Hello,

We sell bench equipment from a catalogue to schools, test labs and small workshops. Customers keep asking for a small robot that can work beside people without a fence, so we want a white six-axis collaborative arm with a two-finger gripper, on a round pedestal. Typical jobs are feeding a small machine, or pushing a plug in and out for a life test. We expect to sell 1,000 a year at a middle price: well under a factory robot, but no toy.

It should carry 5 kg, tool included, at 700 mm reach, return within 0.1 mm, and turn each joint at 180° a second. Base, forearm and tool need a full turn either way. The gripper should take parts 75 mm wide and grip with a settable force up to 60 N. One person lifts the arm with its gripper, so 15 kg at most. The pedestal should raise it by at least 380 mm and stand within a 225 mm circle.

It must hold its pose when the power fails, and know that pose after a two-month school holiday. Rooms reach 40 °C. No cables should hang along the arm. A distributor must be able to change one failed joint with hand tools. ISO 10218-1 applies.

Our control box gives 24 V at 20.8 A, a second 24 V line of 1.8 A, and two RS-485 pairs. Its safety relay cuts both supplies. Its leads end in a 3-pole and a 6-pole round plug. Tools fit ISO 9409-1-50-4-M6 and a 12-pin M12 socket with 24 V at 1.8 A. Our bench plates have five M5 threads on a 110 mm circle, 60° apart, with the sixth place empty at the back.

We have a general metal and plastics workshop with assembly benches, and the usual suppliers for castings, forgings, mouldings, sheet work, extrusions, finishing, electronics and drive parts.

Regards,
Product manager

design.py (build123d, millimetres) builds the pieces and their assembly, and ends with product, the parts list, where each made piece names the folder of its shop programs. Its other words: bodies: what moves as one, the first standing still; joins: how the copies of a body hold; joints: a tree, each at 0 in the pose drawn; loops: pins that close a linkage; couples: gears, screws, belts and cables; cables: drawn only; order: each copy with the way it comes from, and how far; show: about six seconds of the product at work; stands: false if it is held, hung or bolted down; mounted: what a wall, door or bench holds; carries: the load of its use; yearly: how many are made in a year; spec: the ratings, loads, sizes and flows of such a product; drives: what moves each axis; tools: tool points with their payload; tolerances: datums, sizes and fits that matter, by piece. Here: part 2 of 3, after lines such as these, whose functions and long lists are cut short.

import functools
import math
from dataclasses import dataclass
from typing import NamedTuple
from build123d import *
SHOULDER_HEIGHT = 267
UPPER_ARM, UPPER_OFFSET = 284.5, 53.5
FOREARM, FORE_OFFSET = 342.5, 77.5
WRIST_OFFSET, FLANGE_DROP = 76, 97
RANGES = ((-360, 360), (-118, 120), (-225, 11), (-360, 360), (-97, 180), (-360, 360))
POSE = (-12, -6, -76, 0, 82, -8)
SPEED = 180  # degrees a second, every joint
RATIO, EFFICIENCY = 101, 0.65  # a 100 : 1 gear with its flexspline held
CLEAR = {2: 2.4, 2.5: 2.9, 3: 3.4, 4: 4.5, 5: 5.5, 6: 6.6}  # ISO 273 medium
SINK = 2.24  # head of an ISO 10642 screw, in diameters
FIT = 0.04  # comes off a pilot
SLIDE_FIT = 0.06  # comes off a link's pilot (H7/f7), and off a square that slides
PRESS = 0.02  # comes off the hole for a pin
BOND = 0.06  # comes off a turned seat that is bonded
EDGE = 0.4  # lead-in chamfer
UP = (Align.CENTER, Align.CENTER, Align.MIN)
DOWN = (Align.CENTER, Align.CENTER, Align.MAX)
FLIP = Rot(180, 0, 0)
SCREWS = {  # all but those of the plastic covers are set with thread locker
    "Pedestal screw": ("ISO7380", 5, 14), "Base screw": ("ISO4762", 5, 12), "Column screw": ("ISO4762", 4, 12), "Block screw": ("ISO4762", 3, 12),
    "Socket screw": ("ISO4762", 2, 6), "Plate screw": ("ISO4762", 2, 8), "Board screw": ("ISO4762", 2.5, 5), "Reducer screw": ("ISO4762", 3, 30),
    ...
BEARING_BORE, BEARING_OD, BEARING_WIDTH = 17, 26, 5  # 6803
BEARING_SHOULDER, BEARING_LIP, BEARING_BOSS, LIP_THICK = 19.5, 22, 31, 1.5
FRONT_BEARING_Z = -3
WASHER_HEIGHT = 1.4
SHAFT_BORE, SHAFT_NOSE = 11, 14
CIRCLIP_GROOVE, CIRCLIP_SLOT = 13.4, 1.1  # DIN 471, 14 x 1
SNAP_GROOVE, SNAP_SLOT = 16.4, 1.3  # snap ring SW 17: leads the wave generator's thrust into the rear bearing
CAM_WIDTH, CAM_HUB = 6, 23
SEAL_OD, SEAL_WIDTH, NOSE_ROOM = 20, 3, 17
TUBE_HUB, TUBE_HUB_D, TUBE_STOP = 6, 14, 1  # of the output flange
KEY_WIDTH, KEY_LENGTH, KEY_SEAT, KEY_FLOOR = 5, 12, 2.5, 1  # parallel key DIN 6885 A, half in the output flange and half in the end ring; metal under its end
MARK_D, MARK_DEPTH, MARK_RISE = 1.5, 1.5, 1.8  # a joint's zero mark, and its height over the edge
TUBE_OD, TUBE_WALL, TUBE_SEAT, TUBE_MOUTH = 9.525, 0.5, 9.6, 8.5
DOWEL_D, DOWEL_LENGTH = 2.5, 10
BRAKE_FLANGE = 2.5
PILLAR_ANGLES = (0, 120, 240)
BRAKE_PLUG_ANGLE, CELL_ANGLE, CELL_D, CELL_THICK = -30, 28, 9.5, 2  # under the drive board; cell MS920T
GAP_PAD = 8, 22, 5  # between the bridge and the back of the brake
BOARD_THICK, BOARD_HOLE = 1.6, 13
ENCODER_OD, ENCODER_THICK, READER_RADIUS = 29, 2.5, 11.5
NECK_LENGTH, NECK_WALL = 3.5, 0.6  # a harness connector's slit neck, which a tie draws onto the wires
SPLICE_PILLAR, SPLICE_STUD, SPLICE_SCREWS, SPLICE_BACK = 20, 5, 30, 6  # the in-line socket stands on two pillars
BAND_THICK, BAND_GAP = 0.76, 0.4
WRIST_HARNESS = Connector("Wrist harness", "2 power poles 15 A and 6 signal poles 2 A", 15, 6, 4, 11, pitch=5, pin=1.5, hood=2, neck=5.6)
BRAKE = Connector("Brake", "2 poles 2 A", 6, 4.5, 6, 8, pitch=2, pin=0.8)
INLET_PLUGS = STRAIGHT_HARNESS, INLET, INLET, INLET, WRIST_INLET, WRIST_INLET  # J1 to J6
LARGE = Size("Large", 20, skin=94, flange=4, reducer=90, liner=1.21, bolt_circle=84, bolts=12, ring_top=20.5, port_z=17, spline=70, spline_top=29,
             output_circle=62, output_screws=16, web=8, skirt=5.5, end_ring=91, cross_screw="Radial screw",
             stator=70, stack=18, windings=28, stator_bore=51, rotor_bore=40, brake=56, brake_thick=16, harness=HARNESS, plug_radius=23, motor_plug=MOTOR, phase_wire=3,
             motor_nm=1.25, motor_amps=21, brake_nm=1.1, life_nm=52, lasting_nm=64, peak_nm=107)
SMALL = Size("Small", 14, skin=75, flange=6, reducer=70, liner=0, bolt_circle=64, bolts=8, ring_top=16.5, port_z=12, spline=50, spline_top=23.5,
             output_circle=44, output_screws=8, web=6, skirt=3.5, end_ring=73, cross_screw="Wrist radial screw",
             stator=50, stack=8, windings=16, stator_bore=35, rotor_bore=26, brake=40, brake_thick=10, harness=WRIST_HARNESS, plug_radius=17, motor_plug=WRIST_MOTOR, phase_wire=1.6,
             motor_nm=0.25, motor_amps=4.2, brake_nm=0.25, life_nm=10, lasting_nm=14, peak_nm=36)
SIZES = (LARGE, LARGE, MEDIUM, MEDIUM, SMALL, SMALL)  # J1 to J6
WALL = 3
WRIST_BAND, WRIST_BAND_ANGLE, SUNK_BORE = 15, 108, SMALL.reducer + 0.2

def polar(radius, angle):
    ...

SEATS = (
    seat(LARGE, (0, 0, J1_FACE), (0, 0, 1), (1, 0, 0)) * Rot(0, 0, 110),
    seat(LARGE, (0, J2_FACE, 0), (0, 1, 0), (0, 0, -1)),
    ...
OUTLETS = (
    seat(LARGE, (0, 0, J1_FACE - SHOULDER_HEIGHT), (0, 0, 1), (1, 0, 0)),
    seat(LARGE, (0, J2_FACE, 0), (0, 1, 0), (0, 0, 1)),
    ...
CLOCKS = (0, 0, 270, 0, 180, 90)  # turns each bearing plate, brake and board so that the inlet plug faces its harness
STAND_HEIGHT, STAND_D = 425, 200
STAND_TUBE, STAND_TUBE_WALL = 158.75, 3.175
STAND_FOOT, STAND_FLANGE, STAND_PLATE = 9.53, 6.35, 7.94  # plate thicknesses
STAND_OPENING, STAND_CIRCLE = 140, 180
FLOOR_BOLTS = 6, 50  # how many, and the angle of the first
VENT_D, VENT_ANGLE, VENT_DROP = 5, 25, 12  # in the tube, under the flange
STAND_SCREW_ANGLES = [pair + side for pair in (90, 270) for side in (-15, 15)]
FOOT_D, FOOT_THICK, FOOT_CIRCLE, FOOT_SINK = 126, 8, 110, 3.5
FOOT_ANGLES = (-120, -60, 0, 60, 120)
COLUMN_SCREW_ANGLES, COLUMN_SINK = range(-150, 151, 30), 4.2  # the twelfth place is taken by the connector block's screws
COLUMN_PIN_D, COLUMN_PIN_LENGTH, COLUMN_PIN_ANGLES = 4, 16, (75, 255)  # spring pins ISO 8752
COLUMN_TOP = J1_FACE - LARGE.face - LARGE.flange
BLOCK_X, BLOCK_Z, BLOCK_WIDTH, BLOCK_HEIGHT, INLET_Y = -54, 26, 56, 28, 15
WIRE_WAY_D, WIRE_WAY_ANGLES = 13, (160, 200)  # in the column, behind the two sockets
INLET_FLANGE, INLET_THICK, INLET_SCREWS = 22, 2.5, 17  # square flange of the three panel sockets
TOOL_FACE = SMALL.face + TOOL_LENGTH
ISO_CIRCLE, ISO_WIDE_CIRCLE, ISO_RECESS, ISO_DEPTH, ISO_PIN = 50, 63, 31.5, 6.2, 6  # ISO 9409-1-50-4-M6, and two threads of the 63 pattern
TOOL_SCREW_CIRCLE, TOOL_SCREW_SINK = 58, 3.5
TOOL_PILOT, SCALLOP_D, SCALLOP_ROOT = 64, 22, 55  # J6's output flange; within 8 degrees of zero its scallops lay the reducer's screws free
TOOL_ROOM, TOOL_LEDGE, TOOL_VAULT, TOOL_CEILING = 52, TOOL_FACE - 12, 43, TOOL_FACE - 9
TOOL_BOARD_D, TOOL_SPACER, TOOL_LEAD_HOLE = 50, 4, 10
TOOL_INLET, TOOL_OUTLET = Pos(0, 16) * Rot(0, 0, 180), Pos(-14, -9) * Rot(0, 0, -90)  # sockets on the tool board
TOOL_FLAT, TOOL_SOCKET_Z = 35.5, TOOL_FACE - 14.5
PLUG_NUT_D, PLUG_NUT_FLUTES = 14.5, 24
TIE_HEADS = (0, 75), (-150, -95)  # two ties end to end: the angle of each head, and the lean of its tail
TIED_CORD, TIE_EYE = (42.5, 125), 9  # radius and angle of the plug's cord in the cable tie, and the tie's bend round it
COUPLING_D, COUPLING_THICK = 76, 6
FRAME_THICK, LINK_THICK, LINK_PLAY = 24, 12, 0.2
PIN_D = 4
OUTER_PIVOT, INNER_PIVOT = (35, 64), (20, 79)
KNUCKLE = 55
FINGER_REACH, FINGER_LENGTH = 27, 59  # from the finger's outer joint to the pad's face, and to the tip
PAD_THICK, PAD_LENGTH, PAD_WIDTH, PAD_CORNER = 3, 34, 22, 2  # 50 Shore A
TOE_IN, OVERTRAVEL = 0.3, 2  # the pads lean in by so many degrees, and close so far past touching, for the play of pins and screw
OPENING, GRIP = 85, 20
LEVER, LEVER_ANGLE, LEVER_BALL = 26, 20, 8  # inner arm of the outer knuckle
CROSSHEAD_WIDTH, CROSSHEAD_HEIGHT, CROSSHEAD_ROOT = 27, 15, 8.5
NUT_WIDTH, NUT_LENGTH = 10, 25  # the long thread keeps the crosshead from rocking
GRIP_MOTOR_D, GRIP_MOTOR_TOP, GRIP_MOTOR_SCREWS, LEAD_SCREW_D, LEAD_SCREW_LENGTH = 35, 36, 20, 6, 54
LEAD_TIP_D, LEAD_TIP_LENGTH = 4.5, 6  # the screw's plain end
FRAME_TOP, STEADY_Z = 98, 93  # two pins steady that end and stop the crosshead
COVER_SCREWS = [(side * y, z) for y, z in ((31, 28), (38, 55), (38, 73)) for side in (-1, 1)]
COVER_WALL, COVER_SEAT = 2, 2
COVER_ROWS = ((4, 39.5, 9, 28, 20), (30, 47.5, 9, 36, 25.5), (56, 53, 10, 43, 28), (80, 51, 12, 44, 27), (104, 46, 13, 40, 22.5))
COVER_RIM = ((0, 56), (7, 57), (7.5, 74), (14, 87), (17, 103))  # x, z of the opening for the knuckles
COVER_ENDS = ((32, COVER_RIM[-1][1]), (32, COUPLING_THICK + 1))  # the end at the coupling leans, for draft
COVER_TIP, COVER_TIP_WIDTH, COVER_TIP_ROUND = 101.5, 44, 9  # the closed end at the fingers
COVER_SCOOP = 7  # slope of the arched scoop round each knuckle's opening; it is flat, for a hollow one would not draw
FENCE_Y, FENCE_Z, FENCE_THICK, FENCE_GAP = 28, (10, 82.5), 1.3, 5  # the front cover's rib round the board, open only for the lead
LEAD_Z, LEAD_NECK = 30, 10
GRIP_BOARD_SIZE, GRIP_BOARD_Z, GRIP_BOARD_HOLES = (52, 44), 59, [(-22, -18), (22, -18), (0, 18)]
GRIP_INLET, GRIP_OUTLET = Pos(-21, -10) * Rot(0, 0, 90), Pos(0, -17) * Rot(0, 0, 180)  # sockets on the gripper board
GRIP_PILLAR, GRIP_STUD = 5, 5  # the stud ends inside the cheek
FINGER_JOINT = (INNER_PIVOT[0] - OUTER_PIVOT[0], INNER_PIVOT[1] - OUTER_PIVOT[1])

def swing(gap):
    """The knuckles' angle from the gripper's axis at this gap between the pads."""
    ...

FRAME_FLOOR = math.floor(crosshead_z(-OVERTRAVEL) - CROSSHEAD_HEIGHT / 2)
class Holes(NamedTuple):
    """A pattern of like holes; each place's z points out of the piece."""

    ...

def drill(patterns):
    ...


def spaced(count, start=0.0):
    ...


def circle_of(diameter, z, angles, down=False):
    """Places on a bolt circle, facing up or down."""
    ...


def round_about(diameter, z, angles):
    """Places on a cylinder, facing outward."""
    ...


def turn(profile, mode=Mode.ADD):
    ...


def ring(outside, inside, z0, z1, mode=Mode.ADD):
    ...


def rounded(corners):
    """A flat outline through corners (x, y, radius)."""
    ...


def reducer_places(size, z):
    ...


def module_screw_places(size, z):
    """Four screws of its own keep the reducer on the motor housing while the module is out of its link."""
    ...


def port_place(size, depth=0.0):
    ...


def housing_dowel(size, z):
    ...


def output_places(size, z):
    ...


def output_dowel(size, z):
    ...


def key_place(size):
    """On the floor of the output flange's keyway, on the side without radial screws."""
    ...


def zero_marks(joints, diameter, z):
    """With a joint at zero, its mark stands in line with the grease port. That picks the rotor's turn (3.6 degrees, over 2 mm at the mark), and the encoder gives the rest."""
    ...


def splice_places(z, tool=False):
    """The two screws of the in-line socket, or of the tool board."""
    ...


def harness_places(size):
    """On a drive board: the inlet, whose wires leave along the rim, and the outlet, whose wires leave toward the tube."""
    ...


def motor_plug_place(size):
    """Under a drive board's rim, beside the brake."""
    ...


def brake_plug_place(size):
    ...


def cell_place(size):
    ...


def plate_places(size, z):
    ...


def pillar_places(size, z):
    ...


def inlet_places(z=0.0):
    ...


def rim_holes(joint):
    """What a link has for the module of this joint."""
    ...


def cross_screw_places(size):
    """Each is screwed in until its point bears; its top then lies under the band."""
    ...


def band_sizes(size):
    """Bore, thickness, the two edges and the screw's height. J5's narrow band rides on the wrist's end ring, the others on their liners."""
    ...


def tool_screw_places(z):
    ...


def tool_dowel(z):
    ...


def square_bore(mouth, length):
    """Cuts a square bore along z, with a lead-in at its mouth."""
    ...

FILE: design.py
def make_brake_body(size):
    """Coil, springs, armature and end plate; built from its mounting face."""
    with BuildPart() as brake:
        with BuildSketch():
            Circle(size.brake / 2)
            with PolarLocations(size.pillar_circle / 2 - 3, len(PILLAR_ANGLES)):
                SlotCenterToCenter(6, 6.5)
            with PolarLocations(size.pillar_circle / 2, len(PILLAR_ANGLES)):
                Circle(2.7 / 2, mode=Mode.SUBTRACT)
        extrude(amount=BRAKE_FLANGE)
        Cylinder(size.brake / 2, size.brake_thick, align=UP)
        Hole(BEARING_LIP / 2)
        ring(size.brake - 5, 0, BRAKE_FLANGE, BRAKE_FLANGE + 2.2, Mode.SUBTRACT)  # room of the disc, released
    return brake.part


def make_brake_disc(size):
    with BuildPart() as disc:
        for diameter, length in ((size.brake - 6, 2), (BEARING_LIP - 1, 6)):  # lining and hub
            with BuildSketch(Plane.XY.offset(BRAKE_FLANGE + 0.1)):
                Circle(diameter / 2)
            extrude(amount=length)
        square_bore(BRAKE_FLANGE + 0.1, size.brake_thick)
    return disc.part


def make_encoder_ring():
    with BuildPart() as encoder:
        ring(ENCODER_OD, SHAFT_NOSE + BOND, -ENCODER_THICK, 0)
    return encoder.part


def make_encoder_reader():
    with BuildPart() as reader:
        Box(5, 5, 1, align=DOWN)
    return reader.part


def make_backup_cell():
    with BuildPart() as cell:
        turn([(0, -CELL_THICK), (CELL_D - 1.5, -CELL_THICK), (CELL_D - 1.5, 0.3 - CELL_THICK), (CELL_D, 0.3 - CELL_THICK, 0.2), (CELL_D, 0), (0, 0)])
    return cell.part


def make_gap_pad():
    with BuildPart() as pad:
        Box(*GAP_PAD, align=DOWN)
    return pad.part


def make_bearing_ring(track, seat_d):
    """The row of balls is a ridge on the inner ring, in the groove of the outer."""
    middle = BEARING_WIDTH / 2
    with BuildPart() as race:
        turn([(seat_d, BEARING_WIDTH, 0.3), (seat_d, 0, 0.3), (track, 0), (track, middle - 1.2), (track + 3, middle), (track, middle + 1.2), (track, BEARING_WIDTH)])
    return race.part


def make_wave_washer():
    def wave(radius):
        rise = (WASHER_HEIGHT - 0.3) / 2
        return Edge.make_spline([(*polar(radius, angle), rise + polar(rise, 3 * angle)[0]) for angle in spaced(36)], periodic=True)

    with BuildPart() as washer:
        extrude(Face.make_surface_from_curves(wave(21.4 / 2), wave(25.6 / 2)), amount=0.3, dir=(0, 0, 1))
    return washer.part


def make_circlip():
    with BuildPart() as clip:
        with BuildSketch():
            with Locations((-0.4, 0)):
                Circle(CIRCLIP_GROOVE / 2 + 1.7)
            with Locations((7.7, 3.3), (7.7, -3.3)):
                Circle(1.8)
                Circle(0.85, mode=Mode.SUBTRACT)
            Circle(CIRCLIP_GROOVE / 2, mode=Mode.SUBTRACT)
            with Locations((8, 0)):
                Rectangle(8, 3.3, mode=Mode.SUBTRACT)
        extrude(amount=1)
    return clip.part


def make_snap_ring():
    with BuildPart() as snap_ring:
        ring(SNAP_GROOVE + 3.5, SNAP_GROOVE, -1.2, 0)
        with Locations((SNAP_GROOVE / 2, 0, 0)):
            Box(6, 3, 4, mode=Mode.SUBTRACT)
    return snap_ring.part


def make_shaft_seal():
    with BuildPart() as seal:
        turn([(SEAL_OD - 1.6, 0), (SEAL_OD + 0.2, 0), (SEAL_OD + 0.2, SEAL_WIDTH, 0.4), (SHAFT_NOSE + 1, SEAL_WIDTH), (SHAFT_NOSE - 0.1, 1), (SHAFT_NOSE - 0.1, 0.6),
              (SHAFT_NOSE + 1.2, 0.4), (SHAFT_NOSE + 2.2, 2.2), (SEAL_OD - 1.6, 2.2)])
    return seal.part


def make_cable_guard():
    bore = TUBE_OD - 2 * TUBE_WALL + 0.2
    with BuildPart() as guard:
        turn([(7.3, -4), (bore, -4, 0.3), (bore, 0), (10.4, 0), (10.4, 1.2, 0.4), (7.3, 1.2, 0.6)])
    return guard.part


def plug_section(kind, tight=0.0):
    """The keyed nose of a plug."""
    with BuildSketch() as nose:
        Rectangle(kind.length - 1.6, kind.width - 1.6 + tight)
        chamfer(nose.vertices().group_by(Axis.X)[-1], 1)
    return nose.sketch


def plug_mouth(kind):
    """Where the wires leave a plug, along z."""
    if kind.sideways:
        return Location(Plane((kind.length / 2, 0, kind.level), x_dir=(0, -1, 0), z_dir=(1, 0, 0)))
    return Location(Plane((0, kind.reach, kind.level), x_dir=(1, 0, 0), z_dir=(0, 1, 0))) if kind.hood else Pos(0, 0, kind.height)


SPLICE_MOUTH = Pos(0, 0, -SPLICE_BACK) * FLIP


def slit_neck(kind):
    with BuildPart() as neck:
        ring(kind.neck + 2 * NECK_WALL, kind.neck, 0, NECK_LENGTH)
        Box(1, 2 * kind.neck, NECK_LENGTH, align=UP, mode=Mode.SUBTRACT)
    return neck.part


def make_socket(kind):
    with BuildPart() as socket:
        Box(kind.length, kind.width, kind.socket, align=UP)
        extrude(Pos(0, 0, 0.6) * plug_section(kind), amount=kind.socket, mode=Mode.SUBTRACT)
    return socket.part


def make_inline_socket(kind):
    with BuildPart() as socket:
        with BuildSketch():  # its two ears
            SlotCenterToCenter(SPLICE_SCREWS, kind.width)
            Rectangle(kind.length, kind.width, mode=Mode.SUBTRACT)
            with GridLocations(SPLICE_SCREWS, 0, 2, 1):
                Circle(2.7 / 2, mode=Mode.SUBTRACT)
        extrude(amount=BOARD_THICK)
        add(make_socket(kind))
        Box(kind.length, kind.neck + 2, SPLICE_BACK, align=DOWN)
        add(SPLICE_MOUTH * slit_neck(kind))
    return socket.part


def make_plug(kind):
    with BuildPart() as plug:
        extrude(Pos(0, 0, 0.8) * plug_section(kind, PRESS), amount=kind.socket - 0.8)
        with Locations((0, kind.hood / 2, kind.socket)):
            Box(kind.length, kind.neck + 2 if kind.sideways else kind.width + kind.hood, kind.height - kind.socket, align=UP)
        if kind.neck:
            add(plug_mouth(kind) * slit_neck(kind))
    return plug.part


def make_harness_tie(kind):
    bore = kind.neck + 2 * NECK_WALL
    with BuildPart() as tie:
        ring(bore + 1.6, bore, 0.5, 3)
        with Locations((bore / 2 + 1.6, 0, NECK_LENGTH / 2)):
            Box(2.8, 3.5, 3.2)
    return tie.part


def make_pillar(length, stud=6):
    with BuildPart() as pillar:
        with BuildSketch():
            RegularPolygon(5 / 2, 6, major_radius=False)
        extrude(amount=length)
        Cylinder(2.5 / 2, stud, align=DOWN)
        with Locations((0, 0, length)):
            Hole(2.5 / 2, min(5, length - 0.8))
    return pillar.part


def make_dowel(d, length):
    with BuildPart() as dowel:
        Cylinder(d / 2, length, align=UP)
        chamfer(dowel.edges().filter_by(GeomType.CIRCLE), d / 10)
    return dowel.part


def make_column_pin():
    with BuildPart() as pin:
        Cylinder(COLUMN_PIN_D / 2, COLUMN_PIN_LENGTH, align=DOWN)
        chamfer(pin.edges().filter_by(GeomType.CIRCLE), EDGE)
        Hole(COLUMN_PIN_D / 2 - 0.8)
        with Locations((0, -COLUMN_PIN_D / 2, 0)):
            Box(0.5, COLUMN_PIN_D, COLUMN_PIN_LENGTH, align=DOWN, mode=Mode.SUBTRACT)
    return pin.part


def make_link_key():
    with BuildPart() as key:
        with BuildSketch():
            SlotOverall(KEY_LENGTH, KEY_WIDTH)
        extrude(amount=KEY_WIDTH)
        chamfer(key.edges().filter_by(Plane.XY), 0.3)
    return key.part


def cone_tip(d):
    """The flat on the 90 degree point of an ISO 4027 set screw."""
    return d / 4


def make_set_screw(standard, d, length):
    tip = cone_tip(d) if standard == "ISO4027" else 0.75 * d
    with BuildPart() as screw:
        turn([(0, -length), (d, -length, (d - tip) / 2), (d, 0, d / 12), (0, 0)])
        with BuildSketch():
            RegularPolygon(d / 4, 6, major_radius=False)
        extrude(amount=-0.4 * length, mode=Mode.SUBTRACT)
    return screw.part


def make_screw(standard, d, length):
    if standard in ("ISO4026", "ISO4027"):
        return make_set_screw(standard, d, length)
    cap, key = {2: (3.8, 1.5), 2.5: (4.5, 2), 3: (5.5, 2.5), 4: (7, 3), 5: (8.5, 4), 6: (10, 5)}[d]
    dome = min(1.9 * d, 10.5)
    head, top = {
        "ISO4762": ([(d, 0), (cap, 0), (cap, d, d / 10), (0, d)], d),
        "ISO7380": ([(d, 0), (dome, 0), (dome, 0.08 * d), (0.9 * dome, 0.22 * d), (0.68 * dome, 0.42 * d), (0.85 * d, 0.55 * d), (0, 0.55 * d)], 0.55 * d),
        "ISO10642": ([(d, (1 - SINK) * d / 2), (SINK * d, 0), (0, 0)], 0),
    }[standard]
    with BuildPart() as screw:
        turn([(0, -length), (d, -length, d / 10), *head])
        with BuildSketch(Plane.XY.offset(top)):
            RegularPolygon((key if standard == "ISO4762" else {3: 2, 4: 2.5, 5: 3, 6: 4}[d]) / 2, 6, major_radius=False)
        extrude(amount=-0.44 * d, mode=Mode.SUBTRACT)
    return screw.part


# ---------------------------------------------------------------- pedestal and base


def stand_screw_places(z):
    return circle_of(STAND_CIRCLE, z, STAND_SCREW_ANGLES)


STAND_FOOT_HOLES = [Holes("floor bolts", circle_of(STAND_CIRCLE, STAND_FOOT, spaced(*FLOOR_BOLTS)), 9, STAND_FOOT)]
STAND_FLANGE_HOLES = [Holes("plate screws", stand_screw_places(STAND_FLANGE), 5, STAND_FLANGE + 2, "tap")]
STAND_PLATE_HOLES = [
    Holes("plate screws", stand_screw_places(STAND_PLATE), CLEAR[5], STAND_PLATE),
    Holes("base screws", circle_of(FOOT_CIRCLE, STAND_PLATE, FOOT_ANGLES), 5, STAND_PLATE + 2, "tap"),
]
STAND_TUBE_LENGTH = STAND_HEIGHT - STAND_FOOT - STAND_FLANGE - STAND_PLATE
STAND_TUBE_HOLES = [Holes("vent", round_about(STAND_TUBE, STAND_TUBE_LENGTH - VENT_DROP, [VENT_ANGLE]), VENT_D, STAND_TUBE_WALL + 1)]


def stand_disc(thick, opening, holes):
    with BuildPart() as disc:
        ring(STAND_D, opening, 0, thick)
        drill(holes)
    return disc.part


def make_pedestal_foot():
    return stand_disc(STAND_FOOT, STAND_OPENING, STAND_FOOT_HOLES)


def make_pedestal_flange():
    return stand_disc(STAND_FLANGE, STAND_OPENING, STAND_FLANGE_HOLES)


def make_pedestal_plate():
    return stand_disc(STAND_PLATE, 0, STAND_PLATE_HOLES)


def make_pedestal_tube():
    with BuildPart() as post:
        ring(STAND_TUBE, STAND_TUBE - 2 * STAND_TUBE_WALL, 0, STAND_TUBE_LENGTH)
        drill(STAND_TUBE_HOLES)
    return post.part


COLUMN_CIRCLE = (LARGE.skin + LARGE.housing) / 2
BASE_FOOT_PROFILE = [(LARGE.stator, 0, EDGE), (FOOT_D, 0, EDGE), (FOOT_D, FOOT_THICK, 1.5), (LARGE.housing - SLIDE_FIT, FOOT_THICK),
                     (LARGE.housing - SLIDE_FIT, FOOT_THICK + 2, EDGE), (LARGE.stator, FOOT_THICK + 2, EDGE)]
BASE_FOOT_HOLES = [  # the mounting face: five M5 on a circle of 110
    Holes("base screws", circle_of(FOOT_CIRCLE, FOOT_THICK, FOOT_ANGLES), CLEAR[5], FOOT_THICK),
    Holes("their heads", circle_of(FOOT_CIRCLE, FOOT_THICK, FOOT_ANGLES), 9.5, FOOT_SINK, "flat"),
    Holes("column screws", circle_of(COLUMN_CIRCLE, 0, COLUMN_SCREW_ANGLES, down=True), CLEAR[4], FOOT_THICK),
    Holes("their heads", circle_of(COLUMN_CIRCLE, 0, COLUMN_SCREW_ANGLES, down=True), 7.5, COLUMN_SINK, "flat"),
    Holes("column pins", circle_of(COLUMN_CIRCLE, 0, COLUMN_PIN_ANGLES, down=True), COLUMN_PIN_D, FOOT_THICK, sink=COLUMN_PIN_D + 2 * EDGE),
]
BASE_COLUMN_PROFILE = [(LARGE.housing, FOOT_THICK, 0.6), (LARGE.skin, FOOT_THICK, EDGE), (LARGE.skin, COLUMN_TOP, EDGE), (LARGE.housing, COLUMN_TOP, 0.6)]
COLUMN_RELIEF = [(LARGE.housing, 40), (LARGE.skin - 2 * WALL, 45), (LARGE.skin - 2 * WALL, 95), (LARGE.housing, 100)]
BLOCK_FACE = Location(Plane((BLOCK_X, 0, BLOCK_Z), x_dir=(0, -1, 0), z_dir=(-1, 0, 0)))
BLOCK_DEPTH = -BLOCK_X - LARGE.skin / 2
INLETS = [BLOCK_FACE * Pos(side * INLET_Y, 0, 0) for side in (-1, 1)]  # power, signal
BLOCK_SCREWS = [BLOCK_FACE * Pos(0, side * 8, 0) for side in (-1, 1)]
BASE_COLUMN_HOLES = [
    *rim_holes(0),
    Holes("foot screws", circle_of(COLUMN_CIRCLE, FOOT_THICK, COLUMN_SCREW_ANGLES, down=True), 4, 9.5, "tap"),
    Holes("foot pins", circle_of(COLUMN_CIRCLE, FOOT_THICK, COLUMN_PIN_ANGLES, down=True), COLUMN_PIN_D, 10, sink=COLUMN_PIN_D + 2 * EDGE, blind=True),
    Holes("block screws", [place * Pos(0, 0, -BLOCK_DEPTH) for place in BLOCK_SCREWS], 3, 9, "tap"),
    Holes("wire ways", round_about(LARGE.skin, BLOCK_Z, WIRE_WAY_ANGLES), WIRE_WAY_D, 9),
]
CONNECTOR_BLOCK_HOLES = [
    Holes("block screws", BLOCK_SCREWS, CLEAR[3], BLOCK_DEPTH + 1),
    Holes("sockets", INLETS, 15, 2 * BLOCK_DEPTH),
    Holes("socket screws", [inlet * place for inlet in INLETS for place in inlet_places()], 2, 4.2, "tap"),
]


def make_base_foot():
    with BuildPart() as foot:
        turn(BASE_FOOT_PROFILE)
        drill(BASE_FOOT_HOLES)
    return foot.part


def make_base_column():
    with BuildPart() as column:
        turn(BASE_COLUMN_PROFILE + COLUMN_RELIEF[::-1])
        drill(BASE_COLUMN_HOLES)
    return column.part


def connector_block_outline():
    with BuildSketch() as outline:
        add(rounded([(BLOCK_X, -BLOCK_WIDTH / 2, 1.5), (-20, -BLOCK_WIDTH / 2, 0), (-20, BLOCK_WIDTH / 2, 0), (BLOCK_X, BLOCK_WIDTH / 2, 1.5)]))
        Circle(LARGE.skin / 2, mode=Mode.SUBTRACT)
        fillet(outline.vertices().group_by(Axis.X)[-1], 0.6)
    return outline.sketch


def make_connector_block():
    with BuildPart() as block:
        extrude(Pos(0, 0, BLOCK_Z) * connector_block_outline(), amount=BLOCK_HEIGHT / 2, both=True)
        drill(CONNECTOR_BLOCK_HOLES)
    return block.part


def make_wire_grommet():
    with BuildPart() as grommet:
        turn([(11.5, -1, 0.4), (15, -1, 0.3), (15, 0), (WIRE_WAY_D + 0.2, 0), (WIRE_WAY_D + 0.2, 8, 0.3), (11.5, 8)])
    return grommet.part


def make_panel_socket(barrel, length, back):
    with BuildPart() as socket:
        with BuildSketch():
            RectangleRounded(INLET_FLANGE, INLET_FLANGE, 2.5)
            with Locations(*inlet_places()):
                Circle(CLEAR[2] / 2, mode=Mode.SUBTRACT)
        extrude(amount=INLET_THICK)
        turn([(0, -5), (back, -5, EDGE), (back, 0), (barrel, 0), (barrel, length, 0.5), (barrel - 3, length), (barrel - 3, length - 5), (0, length - 5)])
    return socket.part


# ---------------------------------------------------------------- tool end

TOOL_RING_PROFILE = [(SMALL.reducer + 0.1, -SMALL.flange, EDGE), (SMALL.skin, -SMALL.flange, 0.3), (SMALL.skin, SMALL.face - BAND_GAP, 0.3), (SMALL.reducer + 0.1, SMALL.face - BAND_GAP, EDGE)]
TOOL_RING_HOLES = [Holes("ring screw", round_about(SMALL.skin, SMALL.port_z, [0]), CLEAR[3], 3, sink=3 * SINK)]
TOOL_SKIRT = SMALL.web_top - 4
TOOL_FLANGE_PROFILE = [
    (TOOL_PILOT, TOOL_SKIRT, EDGE), (SMALL.reducer - 0.6, TOOL_SKIRT, EDGE), (SMALL.reducer - 0.6, SMALL.face), (SMALL.skin, SMALL.face, 0.5), (SMALL.skin, TOOL_FACE, 0.5),
    (ISO_RECESS, TOOL_FACE, 0.5), (ISO_RECESS, TOOL_FACE - ISO_DEPTH), (0, TOOL_FACE - ISO_DEPTH), (0, TOOL_CEILING), (TOOL_VAULT, TOOL_CEILING),
    (TOOL_VAULT, TOOL_LEDGE), (TOOL_ROOM, TOOL_LEDGE), (TOOL_ROOM, SMALL.web_top), (TOOL_PILOT, SMALL.web_top),
]
TOOL_SOCKET = Location(Plane((0, -TOOL_FLAT, TOOL_SOCKET_Z), x_dir=(1, 0, 0), z_dir=(0, -1, 0)))
TOOL_FLANGE_HOLES = [
    Holes("flange screws", tool_screw_places(TOOL_FACE), CLEAR[3], TOOL_FACE - SMALL.web_top),
    Holes("their heads", tool_screw_places(TOOL_FACE), 6, TOOL_SCREW_SINK, "flat"),
    Holes("tool screws", circle_of(ISO_CIRCLE, TOOL_FACE, spaced(4, 45)) + circle_of(ISO_WIDE_CIRCLE, TOOL_FACE, spaced(2)), 6, 7.5, "tap"),
    Holes("tool pin", circle_of(ISO_CIRCLE, TOOL_FACE, [90]), ISO_PIN, 6, "ream", blind=True),  # H7
    Holes("dowel", [place * FLIP for place in tool_dowel(SMALL.web_top)], DOWEL_D + 0.1, 4, blind=True),
    Holes("socket", [TOOL_SOCKET], TOOL_LEAD_HOLE, 15, "flat"),
    Holes("socket screws", [TOOL_SOCKET * place for place in inlet_places()], 2, 4.2, "tap"),
    zero_marks([5], SMALL.skin, SMALL.face + MARK_RISE),
]


def make_tool_ring():
    with BuildPart() as sleeve:
        turn(TOOL_RING_PROFILE)
        drill(TOOL_RING_HOLES)
    return sleeve.part


def make_tool_flange():
    with BuildPart() as flange:
        turn(TOOL_FLANGE_PROFILE)
        split(bisect_by=Plane(TOOL_SOCKET), keep=Keep.BOTTOM)
        drill(TOOL_FLANGE_HOLES)
    return flange.part


def make_tool_board():
    with BuildPart() as board:
        Cylinder(TOOL_BOARD_D / 2, BOARD_THICK, align=UP)
        Hole(TUBE_HUB_D / 2 + 0.25)
        with PolarLocations(SPLICE_SCREWS / 2, 2):
            Hole(2.7 / 2)
        with Locations(TOOL_INLET), GridLocations(2 * WRIST_HARNESS.pitch, 0, 2, 1):
            Hole(WRIST_HARNESS.pin / 2)
    return board.part


def make_board_spacer():
    with BuildPart() as spacer:
        ring(5, 2.7, 0, TOOL_SPACER)
    return spacer.part


def lead_sleeve(z, d):
    """The moulded outlet of an angled plug, toward +x."""
    with Locations(Pos(0, 0, z) * Rot(0, 90, 0)):
        Cone(d / 2, 3.8, 26, align=UP)


def make_tool_plug():
    """Angled M12 plug (IEC 61076-2-101), in its socket's frame."""
    with BuildPart() as plug:
        turn([(0, 11), (11.8, 11), (11.8, 12.5), (10, 12.5), (10, 14), (13, 14), (13, 26), (0, 26)])
        fillet(plug.edges().sort_by(Axis.Z)[-1], 4)
        lead_sleeve(20, 10.5)
    return plug.part


def make_tool_plug_nut():
    """The plug's fluted coupling nut, captive behind its collar."""
    with BuildPart() as nut:
        turn([(12, 5), (PLUG_NUT_D, 5, 0.5), (PLUG_NUT_D, 14, 0.5), (10.2, 14), (10.2, 12.5), (12, 12.5)])
        with BuildSketch(Plane.XY.offset(9)):
            with PolarLocations(PLUG_NUT_D / 2, PLUG_NUT_FLUTES):
                Circle(0.45)
        extrude(amount=5, mode=Mode.SUBTRACT)
    return nut.part


def make_lead_gland():
    """Moulded end of the gripper's lead; its neck is caught between the covers."""
    with BuildPart() as gland:
        turn([(0, -4.4), (13, -4.4), (13, -2.7), (LEAD_NECK + 0.3, -2.7), (LEAD_NECK + 0.3, 0.1), (20, 0.1), (20, 4, 1.5), (14, 5), (12, 15, 3), (0, 15)])
        lead_sleeve(10, 8.5)
    return gland.part


def make_cable_tie():
    with BuildPart() as tie:
        with BuildSketch():
            for strap, mode in ((1, Mode.ADD), (0, Mode.SUBTRACT)):
                cord, lean = Vector(*polar(*TIED_CORD)), math.degrees(math.acos((SMALL.skin - TIE_EYE) / 2 / TIED_CORD[0]))
                on_ring, on_cord = ([Vector(*polar(d / 2 + strap, TIED_CORD[1] + side * lean)) for side in (-1, 1)] for d in (SMALL.skin, TIE_EYE))
                Circle(SMALL.skin / 2 + strap, mode=mode)
                Polygon(on_ring[0], cord + on_cord[0], cord + on_cord[1], on_ring[1], align=None, mode=mode)
                with Locations(cord):
                    Circle(TIE_EYE / 2 + strap, mode=mode)
        extrude(amount=3)
        for angle, slant in TIE_HEADS:
            with Locations(Rot(0, 0, angle) * Pos(SMALL.skin / 2 + 2.3, 0, 1.5)):
                Box(4, 5, 5)
                with Locations(Pos(0.7, 0, 0) * Rot(slant, 0, 0)):
                    Box(1, 3, 40, align=UP)
    return tie.part


# ---------------------------------------------------------------- gripper

COUPLING_PROFILE = [(20, -3, EDGE), (ISO_RECESS - FIT, -3, 0.5), (ISO_RECESS - FIT, 0), (COUPLING_D, 0, 0.5), (COUPLING_D, COUPLING_THICK, 1), (20, COUPLING_THICK, EDGE)]
FRAME_FEET = [Pos(x, y, 0) * FLIP for x in (-7, 7) for y in (-25.5, 25.5)]
COUPLING_HOLES = [  # ISO 9409-1: pilot and pin of the 50 pattern, two M6 of the 63 pattern
    Holes("tool screws", circle_of(ISO_WIDE_CIRCLE, COUPLING_THICK, spaced(2)), CLEAR[6], COUPLING_THICK),  # a key reaches them past the covers
    Holes("tool pin", circle_of(ISO_CIRCLE, COUPLING_THICK, [90]), ISO_PIN - PRESS, COUPLING_THICK, "ream"),
    Holes("frame screws", FRAME_FEET, CLEAR[3], COUPLING_THICK, sink=3 * SINK),
]
SIDES = (Pos(), Rot(0, 0, 180))  # the two fingers, and the two covers


def on_cheek(y, z, x=FRAME_THICK / 2):
    return Location(Plane.YZ) * Pos(y, z, x)


PIVOTS = [(side * y, z) for y, z in (OUTER_PIVOT, INNER_PIVOT) for side in (1, -1)]
STEADIES = [(side * (LEAD_TIP_D + PIN_D + 0.1) / 2, STEADY_Z) for side in (1, -1)]
GRIP_PILLARS = [on_cheek(y, GRIP_BOARD_Z + z) for y, z in GRIP_BOARD_HOLES]
GRIP_MOTOR_PLACES = circle_of(GRIP_MOTOR_SCREWS, FRAME_FLOOR, (90, 270))
FRAME_HOLES = [
    Holes("pins", [on_cheek(*pin) for pin in PIVOTS + STEADIES], PIN_D - PRESS, FRAME_THICK, "ream"),
    Holes("cover screws", [side * on_cheek(*spot) for side in SIDES for spot in COVER_SCREWS], 2.5, 7, "tap"),
    Holes("board pillars", GRIP_PILLARS, 2.5, 7, "tap"),
    Holes("lead screw", [Pos(0, 0, FRAME_FLOOR)], 8, FRAME_FLOOR - GRIP_MOTOR_TOP),
    Holes("motor screws", GRIP_MOTOR_PLACES, CLEAR[3], FRAME_FLOOR - GRIP_MOTOR_TOP, sink=3 * SINK),
    Holes("coupling screws", [Pos(0, 0, COUPLING_THICK) * place for place in FRAME_FEET], 3, 7, "tap"),
]
KNUCKLE_HOLES = [Holes("pivots", [Pos(0, y, LINK_THICK / 2) for y in (0, KNUCKLE)], PIN_D + 0.03, LINK_THICK, "ream")]
FINGER_HOLES = [Holes("pivots", [Pos(x, y, FRAME_THICK / 2) for x, y in ((0, 0), FINGER_JOINT)], PIN_D - PRESS, FRAME_THICK, "ream")]
CROSSHEAD_HOLES = [Holes("lead screw", [Pos(0, -CROSSHEAD_HEIGHT / 2, 0) * Rot(90, 0, 0)], LEAD_SCREW_D, NUT_LENGTH + 2, "tap")]
PIN_ENDS = [FLIP, Pos(0, 0, FRAME_THICK)]
FINGER_FORK = FINGER_JOINT[1] + 6.5
FINGER_HEEL = PAD_THICK - FINGER_REACH, 21
PAD_PLACE = Pos(*FINGER_HEEL) * Rot(0, 0, TOE_IN) * Pos(0, FINGER_LENGTH - FINGER_HEEL[1] - PAD_LENGTH / 2 - 0.5) * Rot(0, -90, 0)


def make_coupling():
    with BuildPart() as coupling:
        turn(COUPLING_PROFILE)
        drill(COUPLING_HOLES)
    return coupling.part


def frame_outline():
    half = [(21.5, GRIP_MOTOR_TOP, 6), (21.5, COUPLING_THICK, 0.5), (29.5, COUPLING_THICK, 0.5), (42.5, 50, 10), (42.5, 77, 4), (12, FRAME_TOP, 8)]
    return rounded(half + [(-y, z, radius) for y, z, radius in half[::-1]])


def make_gripper_frame():
    with BuildPart() as frame:
        extrude(Plane.YZ * frame_outline(), amount=FRAME_THICK / 2, both=True)
        with Locations((0, 0, FRAME_FLOOR)):
            Box(LINK_THICK + LINK_PLAY, 100, FRAME_TOP, align=UP, mode=Mode.SUBTRACT)
        drill(FRAME_HOLES)
    return frame.part


def outer_knuckle_outline():
    def on_lever(along, across, radius=0):
        return *tuple(Vector(along, across).rotate(Axis.Z, 180 + LEVER_ANGLE))[:2], radius

    back, out = polar(LEVER_BALL / 2, 122)  # where the neck leaves the ball
    with BuildSketch() as outline:
        add(rounded([
            on_lever(LEVER + back, out), on_lever(LEVER + back - polar(2.5, 32)[0], out - polar(2.5, 32)[1], 3.5), (10, -7, 7), (30, 47, 6), (-6, KNUCKLE + 9.5, 5.5), (-6, KNUCKLE - 4, 5.5),
            (16, 39, 6), (3, 8, 6), on_lever(LEVER + back - polar(2.5, 32)[0], polar(2.5, 32)[1] - out, 3.5), on_lever(LEVER + back, -out),
        ]))
        with Locations(on_lever(LEVER, 0)[:2]):
            Circle(LEVER_BALL / 2)
    return outline.sketch


def make_outer_knuckle():
    with BuildPart() as knuckle:
        extrude(outer_knuckle_outline(), amount=LINK_THICK / 2, both=True)
        drill(KNUCKLE_HOLES)
    return knuckle.part


def inner_knuckle_outline():
    with BuildSketch() as outline:
        with Locations((0, KNUCKLE / 2)):
            SlotCenterToCenter(KNUCKLE, 10, rotation=90)
    return outline.sketch


def make_inner_knuckle():
    with BuildPart() as knuckle:
        extrude(inner_knuckle_outline(), amount=LINK_THICK / 2, both=True)
        drill(KNUCKLE_HOLES)
    return knuckle.part


def finger_outline():
    face, heel = FINGER_HEEL
    toe = (FINGER_LENGTH - heel) * math.tan(math.radians(TOE_IN))
    return rounded([(-3, -7, 6), (8, -7, 6), (6, 13, 15), (-12, 32, 12), (-18, FINGER_LENGTH, 2), (face - toe, FINGER_LENGTH, 0.5), (face, heel, 4), (-21, 11, 6)])

def make_finger():
    with BuildPart() as finger:
        extrude(finger_outline(), amount=FRAME_THICK / 2, both=True)
        with Locations((0, FINGER_FORK, 0)):
            Box(80, 40, LINK_THICK + LINK_PLAY, align=(Align.CENTER, Align.MAX, Align.CENTER), mode=Mode.SUBTRACT)
        drill(FINGER_HOLES)
    return finger.part


def make_finger_pad():
    with BuildPart() as pad:
        with BuildSketch():
            RectangleRounded(PAD_WIDTH, PAD_LENGTH, PAD_CORNER)
        extrude(amount=PAD_THICK)
    return pad.part


def crosshead_outline():
    x, y = CROSSHEAD_WIDTH / 2, CROSSHEAD_HEIGHT / 2
    half = [(x, -y, 1), (x, y, 1), (NUT_WIDTH / 2, y, 3.5), (NUT_WIDTH / 2, NUT_LENGTH - y, 0.5)]
    with BuildSketch() as outline:
        add(rounded(half + [(-across, along, radius) for across, along, radius in half[::-1]]))
        with Locations(*[(side * (CROSSHEAD_ROOT + 10), 0) for side in (-1, 1)]):
            SlotCenterToCenter(20, LEVER_BALL + 0.1, mode=Mode.SUBTRACT)
    return outline.sketch


def make_crosshead():
    with BuildPart() as crosshead:
        extrude(crosshead_outline(), amount=LINK_THICK / 2, both=True)
        drill(CROSSHEAD_HOLES)
    return crosshead.part


def make_gripper_motor():
    """A flat brushless motor without gears, whose shaft is the lead screw."""
    with BuildPart() as motor:
        turn([(0, -29), (GRIP_MOTOR_D, -29, 1), (GRIP_MOTOR_D, 0, 0.6), (7.9, 0), (7.9, 2, 0.3), (LEAD_SCREW_D + 0.1, 2), (LEAD_SCREW_D + 0.1, -2), (9.1, -2), (9.1, -8.1), (0, -8.1)])
        drill([Holes("screws", circle_of(GRIP_MOTOR_SCREWS, 0, (90, 270)), 3, 6)])
    return motor.part


def make_lead_screw():
    with BuildPart() as screw:
        turn([(0, -8), (9, -8), (9, -2.1), (LEAD_SCREW_D, -2.1), (LEAD_SCREW_D, LEAD_SCREW_LENGTH, 0.6), (LEAD_TIP_D, LEAD_SCREW_LENGTH),
              (LEAD_TIP_D, LEAD_SCREW_LENGTH + LEAD_TIP_LENGTH, EDGE), (0, LEAD_SCREW_LENGTH + LEAD_TIP_LENGTH)])
    return screw.part


def make_gripper_board():
    with BuildPart() as board:
        with BuildSketch():
            RectangleRounded(*GRIP_BOARD_SIZE, 3)
            with Locations(*GRIP_BOARD_HOLES):
                Circle(2.7 / 2, mode=Mode.SUBTRACT)
        extrude(amount=BOARD_THICK)
    return board.part


@functools.cache
def cover_body(wall=0.0):
    """A cover's outer body, or what lies wall inside it; it runs on past the rim."""
    with BuildPart() as body:
        for z, width, side, face, height in COVER_ROWS:
            half = [(-6, width + 0.3, 0), (side, width - 0.4, 8), (height, face, 8)]
            with BuildSketch(Plane.XY.offset(z)):
                add(rounded([(x, -y, radius) for x, y, radius in half] + half[::-1]))
                if wall:
                    offset(amount=-wall)
        loft()
    return body.part


def cover_tip(wall=0.0):
    """All that lies within the cover's two scoops and its rounded end, or wall inside them; they lean, for draft."""
    with BuildPart() as region:
        for x, inset in ((-10, wall - 1), (40, wall + 1)):
            half = [(COVER_TIP_WIDTH + COVER_TIP * math.tan(math.radians(COVER_SCOOP)) - inset, 0, 0), (COVER_TIP_WIDTH - inset, COVER_TIP - inset, COVER_TIP_ROUND - inset)]
            with BuildSketch(Plane.YZ.offset(x)):
                add(rounded(half + [(-y, z, radius) for y, z, radius in half[::-1]]))
        loft(ruled=True)
    return region.part


def cover_side(ends):
    """All that lies on the cover's side of its rim, closed by the points ends (x, z)."""
    with BuildPart() as region:
        with BuildSketch(Plane.XZ):
            Polygon(*[(0, COUPLING_THICK + 0.2), *COVER_RIM, *ends][::-1], align=None)
        extrude(amount=100, both=True)
    return region.part


def gland_place(side=-1):
    return Pos(0, side * COVER_ROWS[1][1], LEAD_Z) * Rot(-side * 107, 0, 0)


def cover_wells():
    """The sunk holes of a cover's six screws."""
    with BuildPart() as well:
        turn([(0, 0), (CLEAR[2.5], 0), (CLEAR[2.5] + 0.1, COVER_SEAT), (5.1, COVER_SEAT), (5.8, 20), (0, 20)])
    return [on_cheek(*spot) * well.part for spot in COVER_SCREWS]


def cover_notch(lead_side):
    return gland_place(lead_side) * Solid.make_cylinder(LEAD_NECK / 2, 10, Plane((0, 0, -5), x_dir=(-1, 0, 0)))


def cover_fence():
    with BuildPart() as fence:
        for side, mode in ((1, Mode.ADD), (-1, Mode.SUBTRACT)):
            for x, thick in ((0.2, FENCE_THICK), (20, FENCE_THICK + 0.4)):
                with BuildSketch(Plane.YZ.offset(FRAME_THICK / 2 + x)):
                    Rectangle(2 * FENCE_Y + side * thick, 2 * FENCE_Z[1] + side * thick)
            loft(mode=mode)
        for y, z, width, length in ((0, -FENCE_Z[1], 80, 2 * sum(FENCE_Z)), (-FENCE_Y, GRIP_BOARD_Z + GRIP_INLET.position.Y, 6, FENCE_GAP)):
            with BuildSketch(Plane(on_cheek(y, z))):
                Rectangle(width, length)
            extrude(amount=21, taper=-1, mode=Mode.SUBTRACT)
    return fence.part


def cover_bosses(lead_side):
    with BuildPart() as bosses:
        with Locations(*[on_cheek(*spot) for spot in COVER_SCREWS]):
            Cone(3.8, 4.3, 20, align=UP)
        if lead_side < 0:
            add(cover_fence())
        add(cover_body(COVER_WALL / 2), mode=Mode.INTERSECT)
    return bosses.part


def make_gripper_cover(lead_side):
    with BuildPart() as cover:
        add(cover_body() & cover_tip())
        add(cover_body(COVER_WALL) & cover_tip(COVER_WALL), mode=Mode.SUBTRACT)
        add(cover_side(COVER_ENDS), mode=Mode.INTERSECT)
        add(cover_bosses(lead_side))
        add(cover_wells(), mode=Mode.SUBTRACT)
        add(cover_notch(lead_side), mode=Mode.SUBTRACT)
    return cover.part


def make_finger_pin():
    with BuildPart() as pin:
        add(make_dowel(PIN_D, FRAME_THICK))
        drill([Holes("screws", PIN_ENDS, 2.5, 6)])
    return pin.part


def make_finger_screw():
    with BuildPart() as screw:
        turn([(0, -5), (2.5, -5, 0.25), (2.5, 0), (6.5, 0), (6.5, 0.5), (4.7, 0.5), (3.9, 1.1), (2.3, 1.5), (0, 1.5)])
        with BuildSketch(Plane.XY.offset(1.5)):
            RegularPolygon(1.5 / 2, 6, major_radius=False)
        extrude(amount=-1.1, mode=Mode.SUBTRACT)
    return screw.part


def make_mains_plug():
    """What the gripper holds; z = 0 at the fingertips."""
    with BuildPart() as plug:
        Box(30, GRIP + 0.4, 35, align=DOWN)  # squeezes the pads
        fillet(plug.edges().filter_by(Axis.Y).group_by(Axis.Z)[0], 6)
        turn([(0, 0), (18, 0), (18, 0.6), (35, 0.6, 1), (35, 20, 1), (0, 20)])
        with Locations(Pos(0, 0, -4) * Rot(0, -100, 0) * Pos(0, 0, 12)):
            Cone(6.5, 5.5, 34, align=UP)
        with Locations((-6.35, 0, 20), (6.35, 0, 20)):
            Box(1.5, 6.4, 16, align=UP)
    return plug.part


# ---------------------------------------------------------------- the pose

LINKS = ("base", "shoulder", "upper arm", "elbow", "forearm", "wrist", "tool")
JOINT_OFFSETS = ((0, 0, SHOULDER_HEIGHT), (0, 0, 0), (UPPER_OFFSET, 0, UPPER_ARM), (FORE_OFFSET, 0, -FOREARM), (0, 0, 0), (WRIST_OFFSET, 0, -FLANGE_DROP))
JOINT_AXES = ((0, 0, 1), (0, 1, 0), (0, 1, 0), (0, 0, -1), (0, 1, 0), (0, 0, -1))
FRAMES = [Pos(0, 0, STAND_HEIGHT) * Rot(0, 0, 180 - POSE[0])]  # of each link; the arm reaches toward -x
for step, about, angle in zip(JOINT_OFFSETS, JOINT_AXES, POSE):
    FRAMES.append(FRAMES[-1] * Pos(*step) * Rot(*(Vector(about) * angle)))
BASE = FRAMES[0]
TOOL = FRAMES[6] * OUTLETS[5]
HAND = TOOL * Pos(0, 0, TOOL_FACE)
TOOL_BOARD = TOOL * Pos(0, 0, SMALL.web_top + TOOL_SPACER)
TOOL_PLUGS = [TOOL_BOARD * Pos(0, 0, BOARD_THICK) * place for place in (TOOL_INLET, TOOL_OUTLET)]
GRIP_BOARD = HAND * on_cheek(0, GRIP_BOARD_Z, FRAME_THICK / 2 + GRIP_PILLAR)
GRIP_PLUGS = [GRIP_BOARD * Pos(0, 0, BOARD_THICK) * place for place in (GRIP_INLET, GRIP_OUTLET)]
TIE = FRAMES[5] * SEATS[5] * Pos(0, 0, 16.5) * Rot(0, 0, 117.5)
KNUCKLE_TIP = Pos(*polar(KNUCKLE, 90 - swing(GRIP)))
FINGERTIPS = HAND * Pos(0, 0, OUTER_PIVOT[1] + KNUCKLE_TIP.position.Y + FINGER_LENGTH)


def point(frame, x=0.0, y=0.0, z=0.0):
    return (frame * Pos(x, y, z)).position


def way(frame, x=0.0, y=0.0, z=1.0):
    return (point(frame, x, y, z) - frame.position).normalized()


def board_frame(joint):
    return FRAMES[joint] * SEATS[joint] * Rot(0, 0, CLOCKS[joint]) * Pos(0, 0, SIZES[joint].board_z) * FLIP


def board_sockets(joint):
    """Inlet and outlet of the harness."""
    return [board_frame(joint) * place for place in harness_places(SIZES[joint])]


def splice(joint):
    """The in-line connector beyond a joint's tube, at which the next link is unplugged."""
    return FRAMES[joint + 1] * OUTLETS[joint] * Pos(0, 0, SIZES[joint].web_top + SPLICE_PILLAR) * Rot(0, 0, -90)


# ---------------------------------------------------------------- where each copy sits, what joins it, and the order of assembly

PLACES, BODIES, JOINS, JOINTS, COUPLES, LOOPS, DRIVES = {}, {"base": []}, [], [], [], [], []


def fit(piece, body, *places):
    """Notes copies of a piece on a body, and gives their names."""
    known = PLACES.setdefault(piece, [])
    names = [f"{piece}-{len(known) + k + 1}" for k in range(len(places))]
    known += places
    BODIES.setdefault(body, []).extend(names)
    return names


def join(names, others, how):
    JOINS.extend([name, other, how] for name, other in zip(names, others * len(names)))


def put(names, frame, travel=40):
    """A step of the assembly: these come in along the frame's z, from its far side if travel is negative."""
    return {"put": names, "from": way(frame, z=travel), "travel": abs(travel)}


def screw_in(piece, body, places, travel=20):
    return [put(fit(piece, body, place), place, travel) for place in places]


def group(name, steps, frame, travel):
    return [{"group": name, "steps": steps}, put([f"@{name}"], frame, travel)]


def plug_in(kind, body, socket, place):
    plug = fit(f"{kind.name} plug", body, place)
    join(plug, socket, "press")  # they latch
    return plug


def connect(kind, body, board, place, plug=None):
    """A socket on a board, and its plug."""
    socket = fit(f"{kind.name} socket", body, place)
    join(socket, board, "solder")  # by its pins and two board locks, which are left out
    return socket, plug_in(plug or kind, body, socket, place)


def tie_down(kind, body, holder, mouth):
    """The step that draws a connector's neck onto its wires."""
    tie = fit(f"{kind.name} tie", body, mouth)
    join(tie, holder, "tie")
    return {"put": tie, "in_place": "tied"}


def hinge(name, on, moves, frame, **more):
    JOINTS.append({"name": name, "type": "hinge", "on": on, "moves": moves, "at": frame.position, "axis": way(frame), **more})


def assemble_base():
    """J1's closing brake puts 171 N m on these faces. At a friction of 0.11 the column holds 230 on the foot, the foot 215 on the plate and the plate 215 on the pedestal.

    The column's two pins alone would take it with 2 kN each, a third of what shears them.
    """
    floor, top = BASE * Pos(0, 0, -STAND_HEIGHT), BASE * Pos(0, 0, -STAND_PLATE)
    foot, post = fit("Pedestal foot", "base", floor), fit("Pedestal tube", "base", floor * Pos(0, 0, STAND_FOOT))
    flange = fit("Pedestal flange", "base", top * Pos(0, 0, -STAND_FLANGE))
    join(foot + flange, post, "weld")  # TIG fillet welds
    back, column = BASE * BLOCK_FACE, fit("Base column", "base", BASE)
    grommets = fit("Wire grommet", "base", *[BASE * place for place in round_about(LARGE.housing - 1.5, BLOCK_Z, WIRE_WAY_ANGLES)])
    pins = fit("Column pin", "base", *[BASE * Rot(0, 0, angle) * Pos(COLUMN_CIRCLE / 2, 0, 0.5) * FLIP for angle in COLUMN_PIN_ANGLES])  # slots in the line of the load
    join(grommets + pins, column, "press")
    join(pins, ["Base foot-1"], "press")
    return [
        {"put": foot}, put(post, BASE), put(flange, BASE), put(fit("Pedestal plate", "base", top), BASE),
        put(fit("Pedestal screw", "base", *[BASE * place for place in stand_screw_places(0)]), BASE),
        *group("base", [
            {"put": column}, *[put([grommet], place, -15) for grommet, place in zip(grommets, PLACES["Wire grommet"])], put(fit("Base foot", "base", BASE), BASE, -20),
            put(pins, BASE, -30), put(fit("Column screw", "base", *[BASE * place for place in circle_of(COLUMN_CIRCLE, COLUMN_SINK, COLUMN_SCREW_ANGLES, down=True)]), BASE, -30),
            put(fit("Connector block", "base", BASE), back), put(fit("Block screw", "base", *[BASE * place for place in BLOCK_SCREWS]), back),
            put(fit("Power socket", "base", BASE * INLETS[0]) + fit("Signal socket", "base", BASE * INLETS[1]), back),
            put(fit("Socket screw", "base", *[BASE * inlet * place for inlet in INLETS for place in inlet_places(INLET_THICK)]), back),
        ], BASE, 40),
        put(fit("Base screw", "base", *[BASE * place for place in circle_of(FOOT_CIRCLE, FOOT_THICK - FOOT_SINK, FOOT_ANGLES)]), BASE),
    ]


def assemble_splice(joint):
    """Stands the in-line socket on the output flange."""
    size, body, out = SIZES[joint], LINKS[joint + 1], FRAMES[joint + 1] * OUTLETS[joint]
    socket = fit("Wrist in-line socket" if size is SMALL else "In-line socket", body, splice(joint))
    return [
        put(fit("Socket pillar", body, *[out * place for place in splice_places(size.web_top)]), out),
        put(socket, out, 15),  # its contacts are latched in once the wires are through the tube
        put(fit("Board screw", body, *[out * place for place in splice_places(size.web_top + SPLICE_PILLAR + BOARD_THICK)]), out, 20),
        tie_down(size.harness, body, socket, splice(joint) * SPLICE_MOUTH),
    ]


def assemble_joint(joint):
    """Builds, greases, closes, wires and tests the module on the bench. It goes into its link, and comes out again, as one sealed unit: by one plug and the reducer's screws."""
    size, name, fixed, moving = SIZES[joint], f"J{joint + 1}", LINKS[joint], LINKS[joint + 1]
    spinning = f"{name} rotor"
    at, out, board_at = FRAMES[joint] * SEATS[joint], FRAMES[joint + 1] * OUTLETS[joint], board_frame(joint)
    rear = at * Rot(0, 0, CLOCKS[joint])
    bearings = [at * Pos(0, 0, z) for z in (FRONT_BEARING_Z, size.rear_bearing_z)]

    def sized(piece, body, place):
        return fit(f"{size.name} {piece}", body, place)

    housing, stator, windings = (sized(piece, fixed, at) for piece in ("motor housing", "stator", "windings"))
    shaft, magnets, cam = (sized(piece, spinning, at) for piece in ("rotor shaft", "magnet rotor", "wave generator"))
    flexspline, outer_ring = (sized(piece, fixed, at) for piece in ("flexspline", "crossed roller outer ring"))
    spline, inner_ring, cable_tube = (sized(piece, moving, out) for piece in ("circular spline", "crossed roller inner ring", "cable tube"))
    flange = fit("Last output flange", moving, out) if moving == "tool" else sized("output flange", moving, out)
    inners, outers = fit("Shaft bearing inner ring", spinning, *bearings), fit("Shaft bearing outer ring", fixed, *bearings)
    plate, board = sized("bearing plate", fixed, rear), sized("drive board", fixed, board_at)
    brake = sized("brake", fixed, rear * Pos(0, 0, size.brake_z) * FLIP) + sized("brake disc", spinning, at * Pos(0, 0, size.brake_z) * FLIP)
    encoder, reader = fit("Encoder ring", spinning, at * Pos(0, 0, size.encoder_z)), fit("Encoder reader", fixed, board_at * Pos(READER_RADIUS, 0, 0))
    inlet, inlet_plug = connect(size.harness, fixed, board, board_sockets(joint)[0], INLET_PLUGS[joint])
    outlet, outlet_plug = connect(size.harness, fixed, board, board_sockets(joint)[1])
    motor_socket, motor_plug = connect(size.motor_plug, fixed, board, board_at * motor_plug_place(size))
    brake_socket, brake_plug = connect(BRAKE, fixed, board, board_at * brake_plug_place(size))
    cell, bush = fit("Backup cell", fixed, board_at * cell_place(size)), fit("Tube bush", fixed, board_at)
    pad = [] if size is SMALL else fit("Thermal pad", fixed, board_at * Pos((GAP_PAD[0] + 1 - size.brake) / 2, 0, 0))
    circlip, seal = fit("Circlip", spinning, at * Pos(0, 0, size.cam_z + CAM_WIDTH)), fit("Shaft seal", moving, out * Pos(0, 0, size.spline_top))
    snap_ring = fit("Snap ring", spinning, bearings[1])
    guard = fit("Cable guard", moving, out * Pos(0, 0, size.web_top + TUBE_HUB))
    dowels = fit("Dowel", fixed, at * housing_dowel(size, 2 - DOWEL_LENGTH)[0]) + fit("Dowel", moving, out * output_dowel(size, size.spline_top - 4)[0])

    join(stator + magnets + encoder + cable_tube + outers[1:], housing + shaft + shaft + flange + plate, "glue")
    join(inners + cam + dowels + seal + guard + bush, shaft * 3 + housing + flange * 2 + cable_tube + board, "press")
    join(reader + cell, board, "solder")  # the cell by its welded tabs
    join(pad, board, "glue")
    join(circlip + snap_ring, shaft, "snap")
    hinge(name, fixed, moving, at, range=[limit - POSE[joint] for limit in RANGES[joint]])
    hinge(spinning, fixed, spinning, at)
    COUPLES.append({"follows": spinning, "drive": name, "ratio": RATIO, "between": cam + spline, "unit": True})
    DRIVES.append({"joint": name, "by": stator + magnets, "rated": size.continuous_nm, "peak": size.peak_nm, "speed": SPEED, "brake": True})
    return [
        *group(f"{name} module", [
            {"put": housing}, put(stator + windings, at, -45), put(fit("Wave washer", fixed, bearings[0] * Pos(0, 0, BEARING_WIDTH)), at, -50),
            *group(f"{name} shaft", [{"put": shaft}, put(magnets, at, -60), put([inners[0], outers[0]], at), put([inners[1], outers[1]], at, -40), put(snap_ring, at, -30)], at, -80),
            put(plate, at, -40), put(fit("Plate screw", fixed, *[at * place for place in plate_places(size, size.brake_z)]), at, -30),
            put(dowels[:1], at), put(sized("O-ring", fixed, at * Pos(0, 0, 0.4)), at, 50),
            put(flexspline + outer_ring + inner_ring + spline + cam, at, 50), put(circlip, at, 20),  # the shaft's tail stands on the press's anvil
            put(fit("Module screw", fixed, *[at * place for place in module_screw_places(size, size.module_seat)]), at, 40),
            *screw_in("Grease plug", fixed, [at * place for place in port_place(size, size.port_depth - SCREWS["Grease plug"][2] - 0.2)]),  # with thread sealant
            put(brake, at, -40), put(fit(f"{size.name} pillar", fixed, *[rear * place for place in pillar_places(size, size.brake_z - BRAKE_FLANGE)]), at, -30),
            put(encoder, at, -20),
            *group(f"{name} board", [
                {"put": board}, put(reader + cell + motor_socket + brake_socket, board_at, -10), put(inlet + outlet, board_at, 10),
                put(bush + pad, board_at, -10), put(motor_plug + brake_plug, board_at, -15),
            ], at, -30),
            put(fit("Board screw", fixed, *[rear * place for place in pillar_places(size, size.board_z - BOARD_THICK)]), at, -20),
            *group(f"{name} output", [{"put": flange}, put(seal, out, -20), put(dowels[1:], out, -20), put(cable_tube, out, -30), put(guard, out, 10)], out, 110),
            put(fit("Wrist output screw" if size is SMALL else "Output screw", moving, *[out * place for place in output_places(size, size.web_top)]), out, 25),  # flange sealant on this face keeps the grease in
            put(outlet_plug, board_at, 20), tie_down(size.harness, fixed, outlet_plug, board_sockets(joint)[1] * plug_mouth(size.harness)),
            *([] if moving == "tool" else assemble_splice(joint)), put(inlet_plug, board_at, 20),
        ], at, 120),
        put(fit("Reducer screw", fixed, *[at * place for place in reducer_places(size, size.bolt_seat)]), at, 50),
    ]


def assemble_link(joint):
    """Puts the next link on the output flange, and closes the band over its screws.

    The pilot centres the link, the ledge seats it and one key clocks it. The radial screws locate nothing: each goes in until it bears, the one across from the key first.
    At J1 and J2 thirteen of them draw with 1.7 kN each, and the ledge stays shut under a tilt of 220 N m. Ledge and points hold 230 N m by friction, against 171 when
    the brake closes; the key alone would bear that at 280 MPa. 107 N m load the end ring's bond with 1 MPa in torsion and 2 in bending.
    """
    size, body, out = SIZES[joint], LINKS[joint + 1], FRAMES[joint + 1] * OUTLETS[joint]
    socket = [copy for copy in BODIES[body] if "in-line socket" in copy.lower()]
    shell, end_ring, key = fit(body.capitalize(), body, FRAMES[joint + 1]), fit(f"{size.name} end ring", body, out), fit("Link key", body, out * key_place(size))
    join(end_ring, shell, "glue")  # epoxy; a jig in the keyway clocks the ring
    bore, thick, _, _, screw_z = band_sizes(size)
    carrier, at = (body, out * Rot(0, 0, WRIST_BAND_ANGLE)) if size is SMALL else (LINKS[joint], FRAMES[joint] * SEATS[joint])
    return [
        *([put(fit(f"{size.name} band liner", carrier, at), at, 60)] if size.liner else []),
        put(key, out * key_place(size), 15),  # tight between its keyway's flanks; the end ring shuts it in
        put(plug_in(size.harness, body, socket, splice(joint)), out, 15),
        *group(body, [{"put": shell}, put(end_ring, out, -30)], out, 50),
        *screw_in(size.cross_screw, body, [out * place for place in cross_screw_places(size)]),
        {"put": fit(f"{size.name} band", carrier, at), "in_place": "opened"},  # sprung over the joint
        *screw_in("Wrist band screw" if size is SMALL else "Band screw", carrier, [at * round_about(bore + 2 * thick, screw_z, [0])[0]]),
    ]
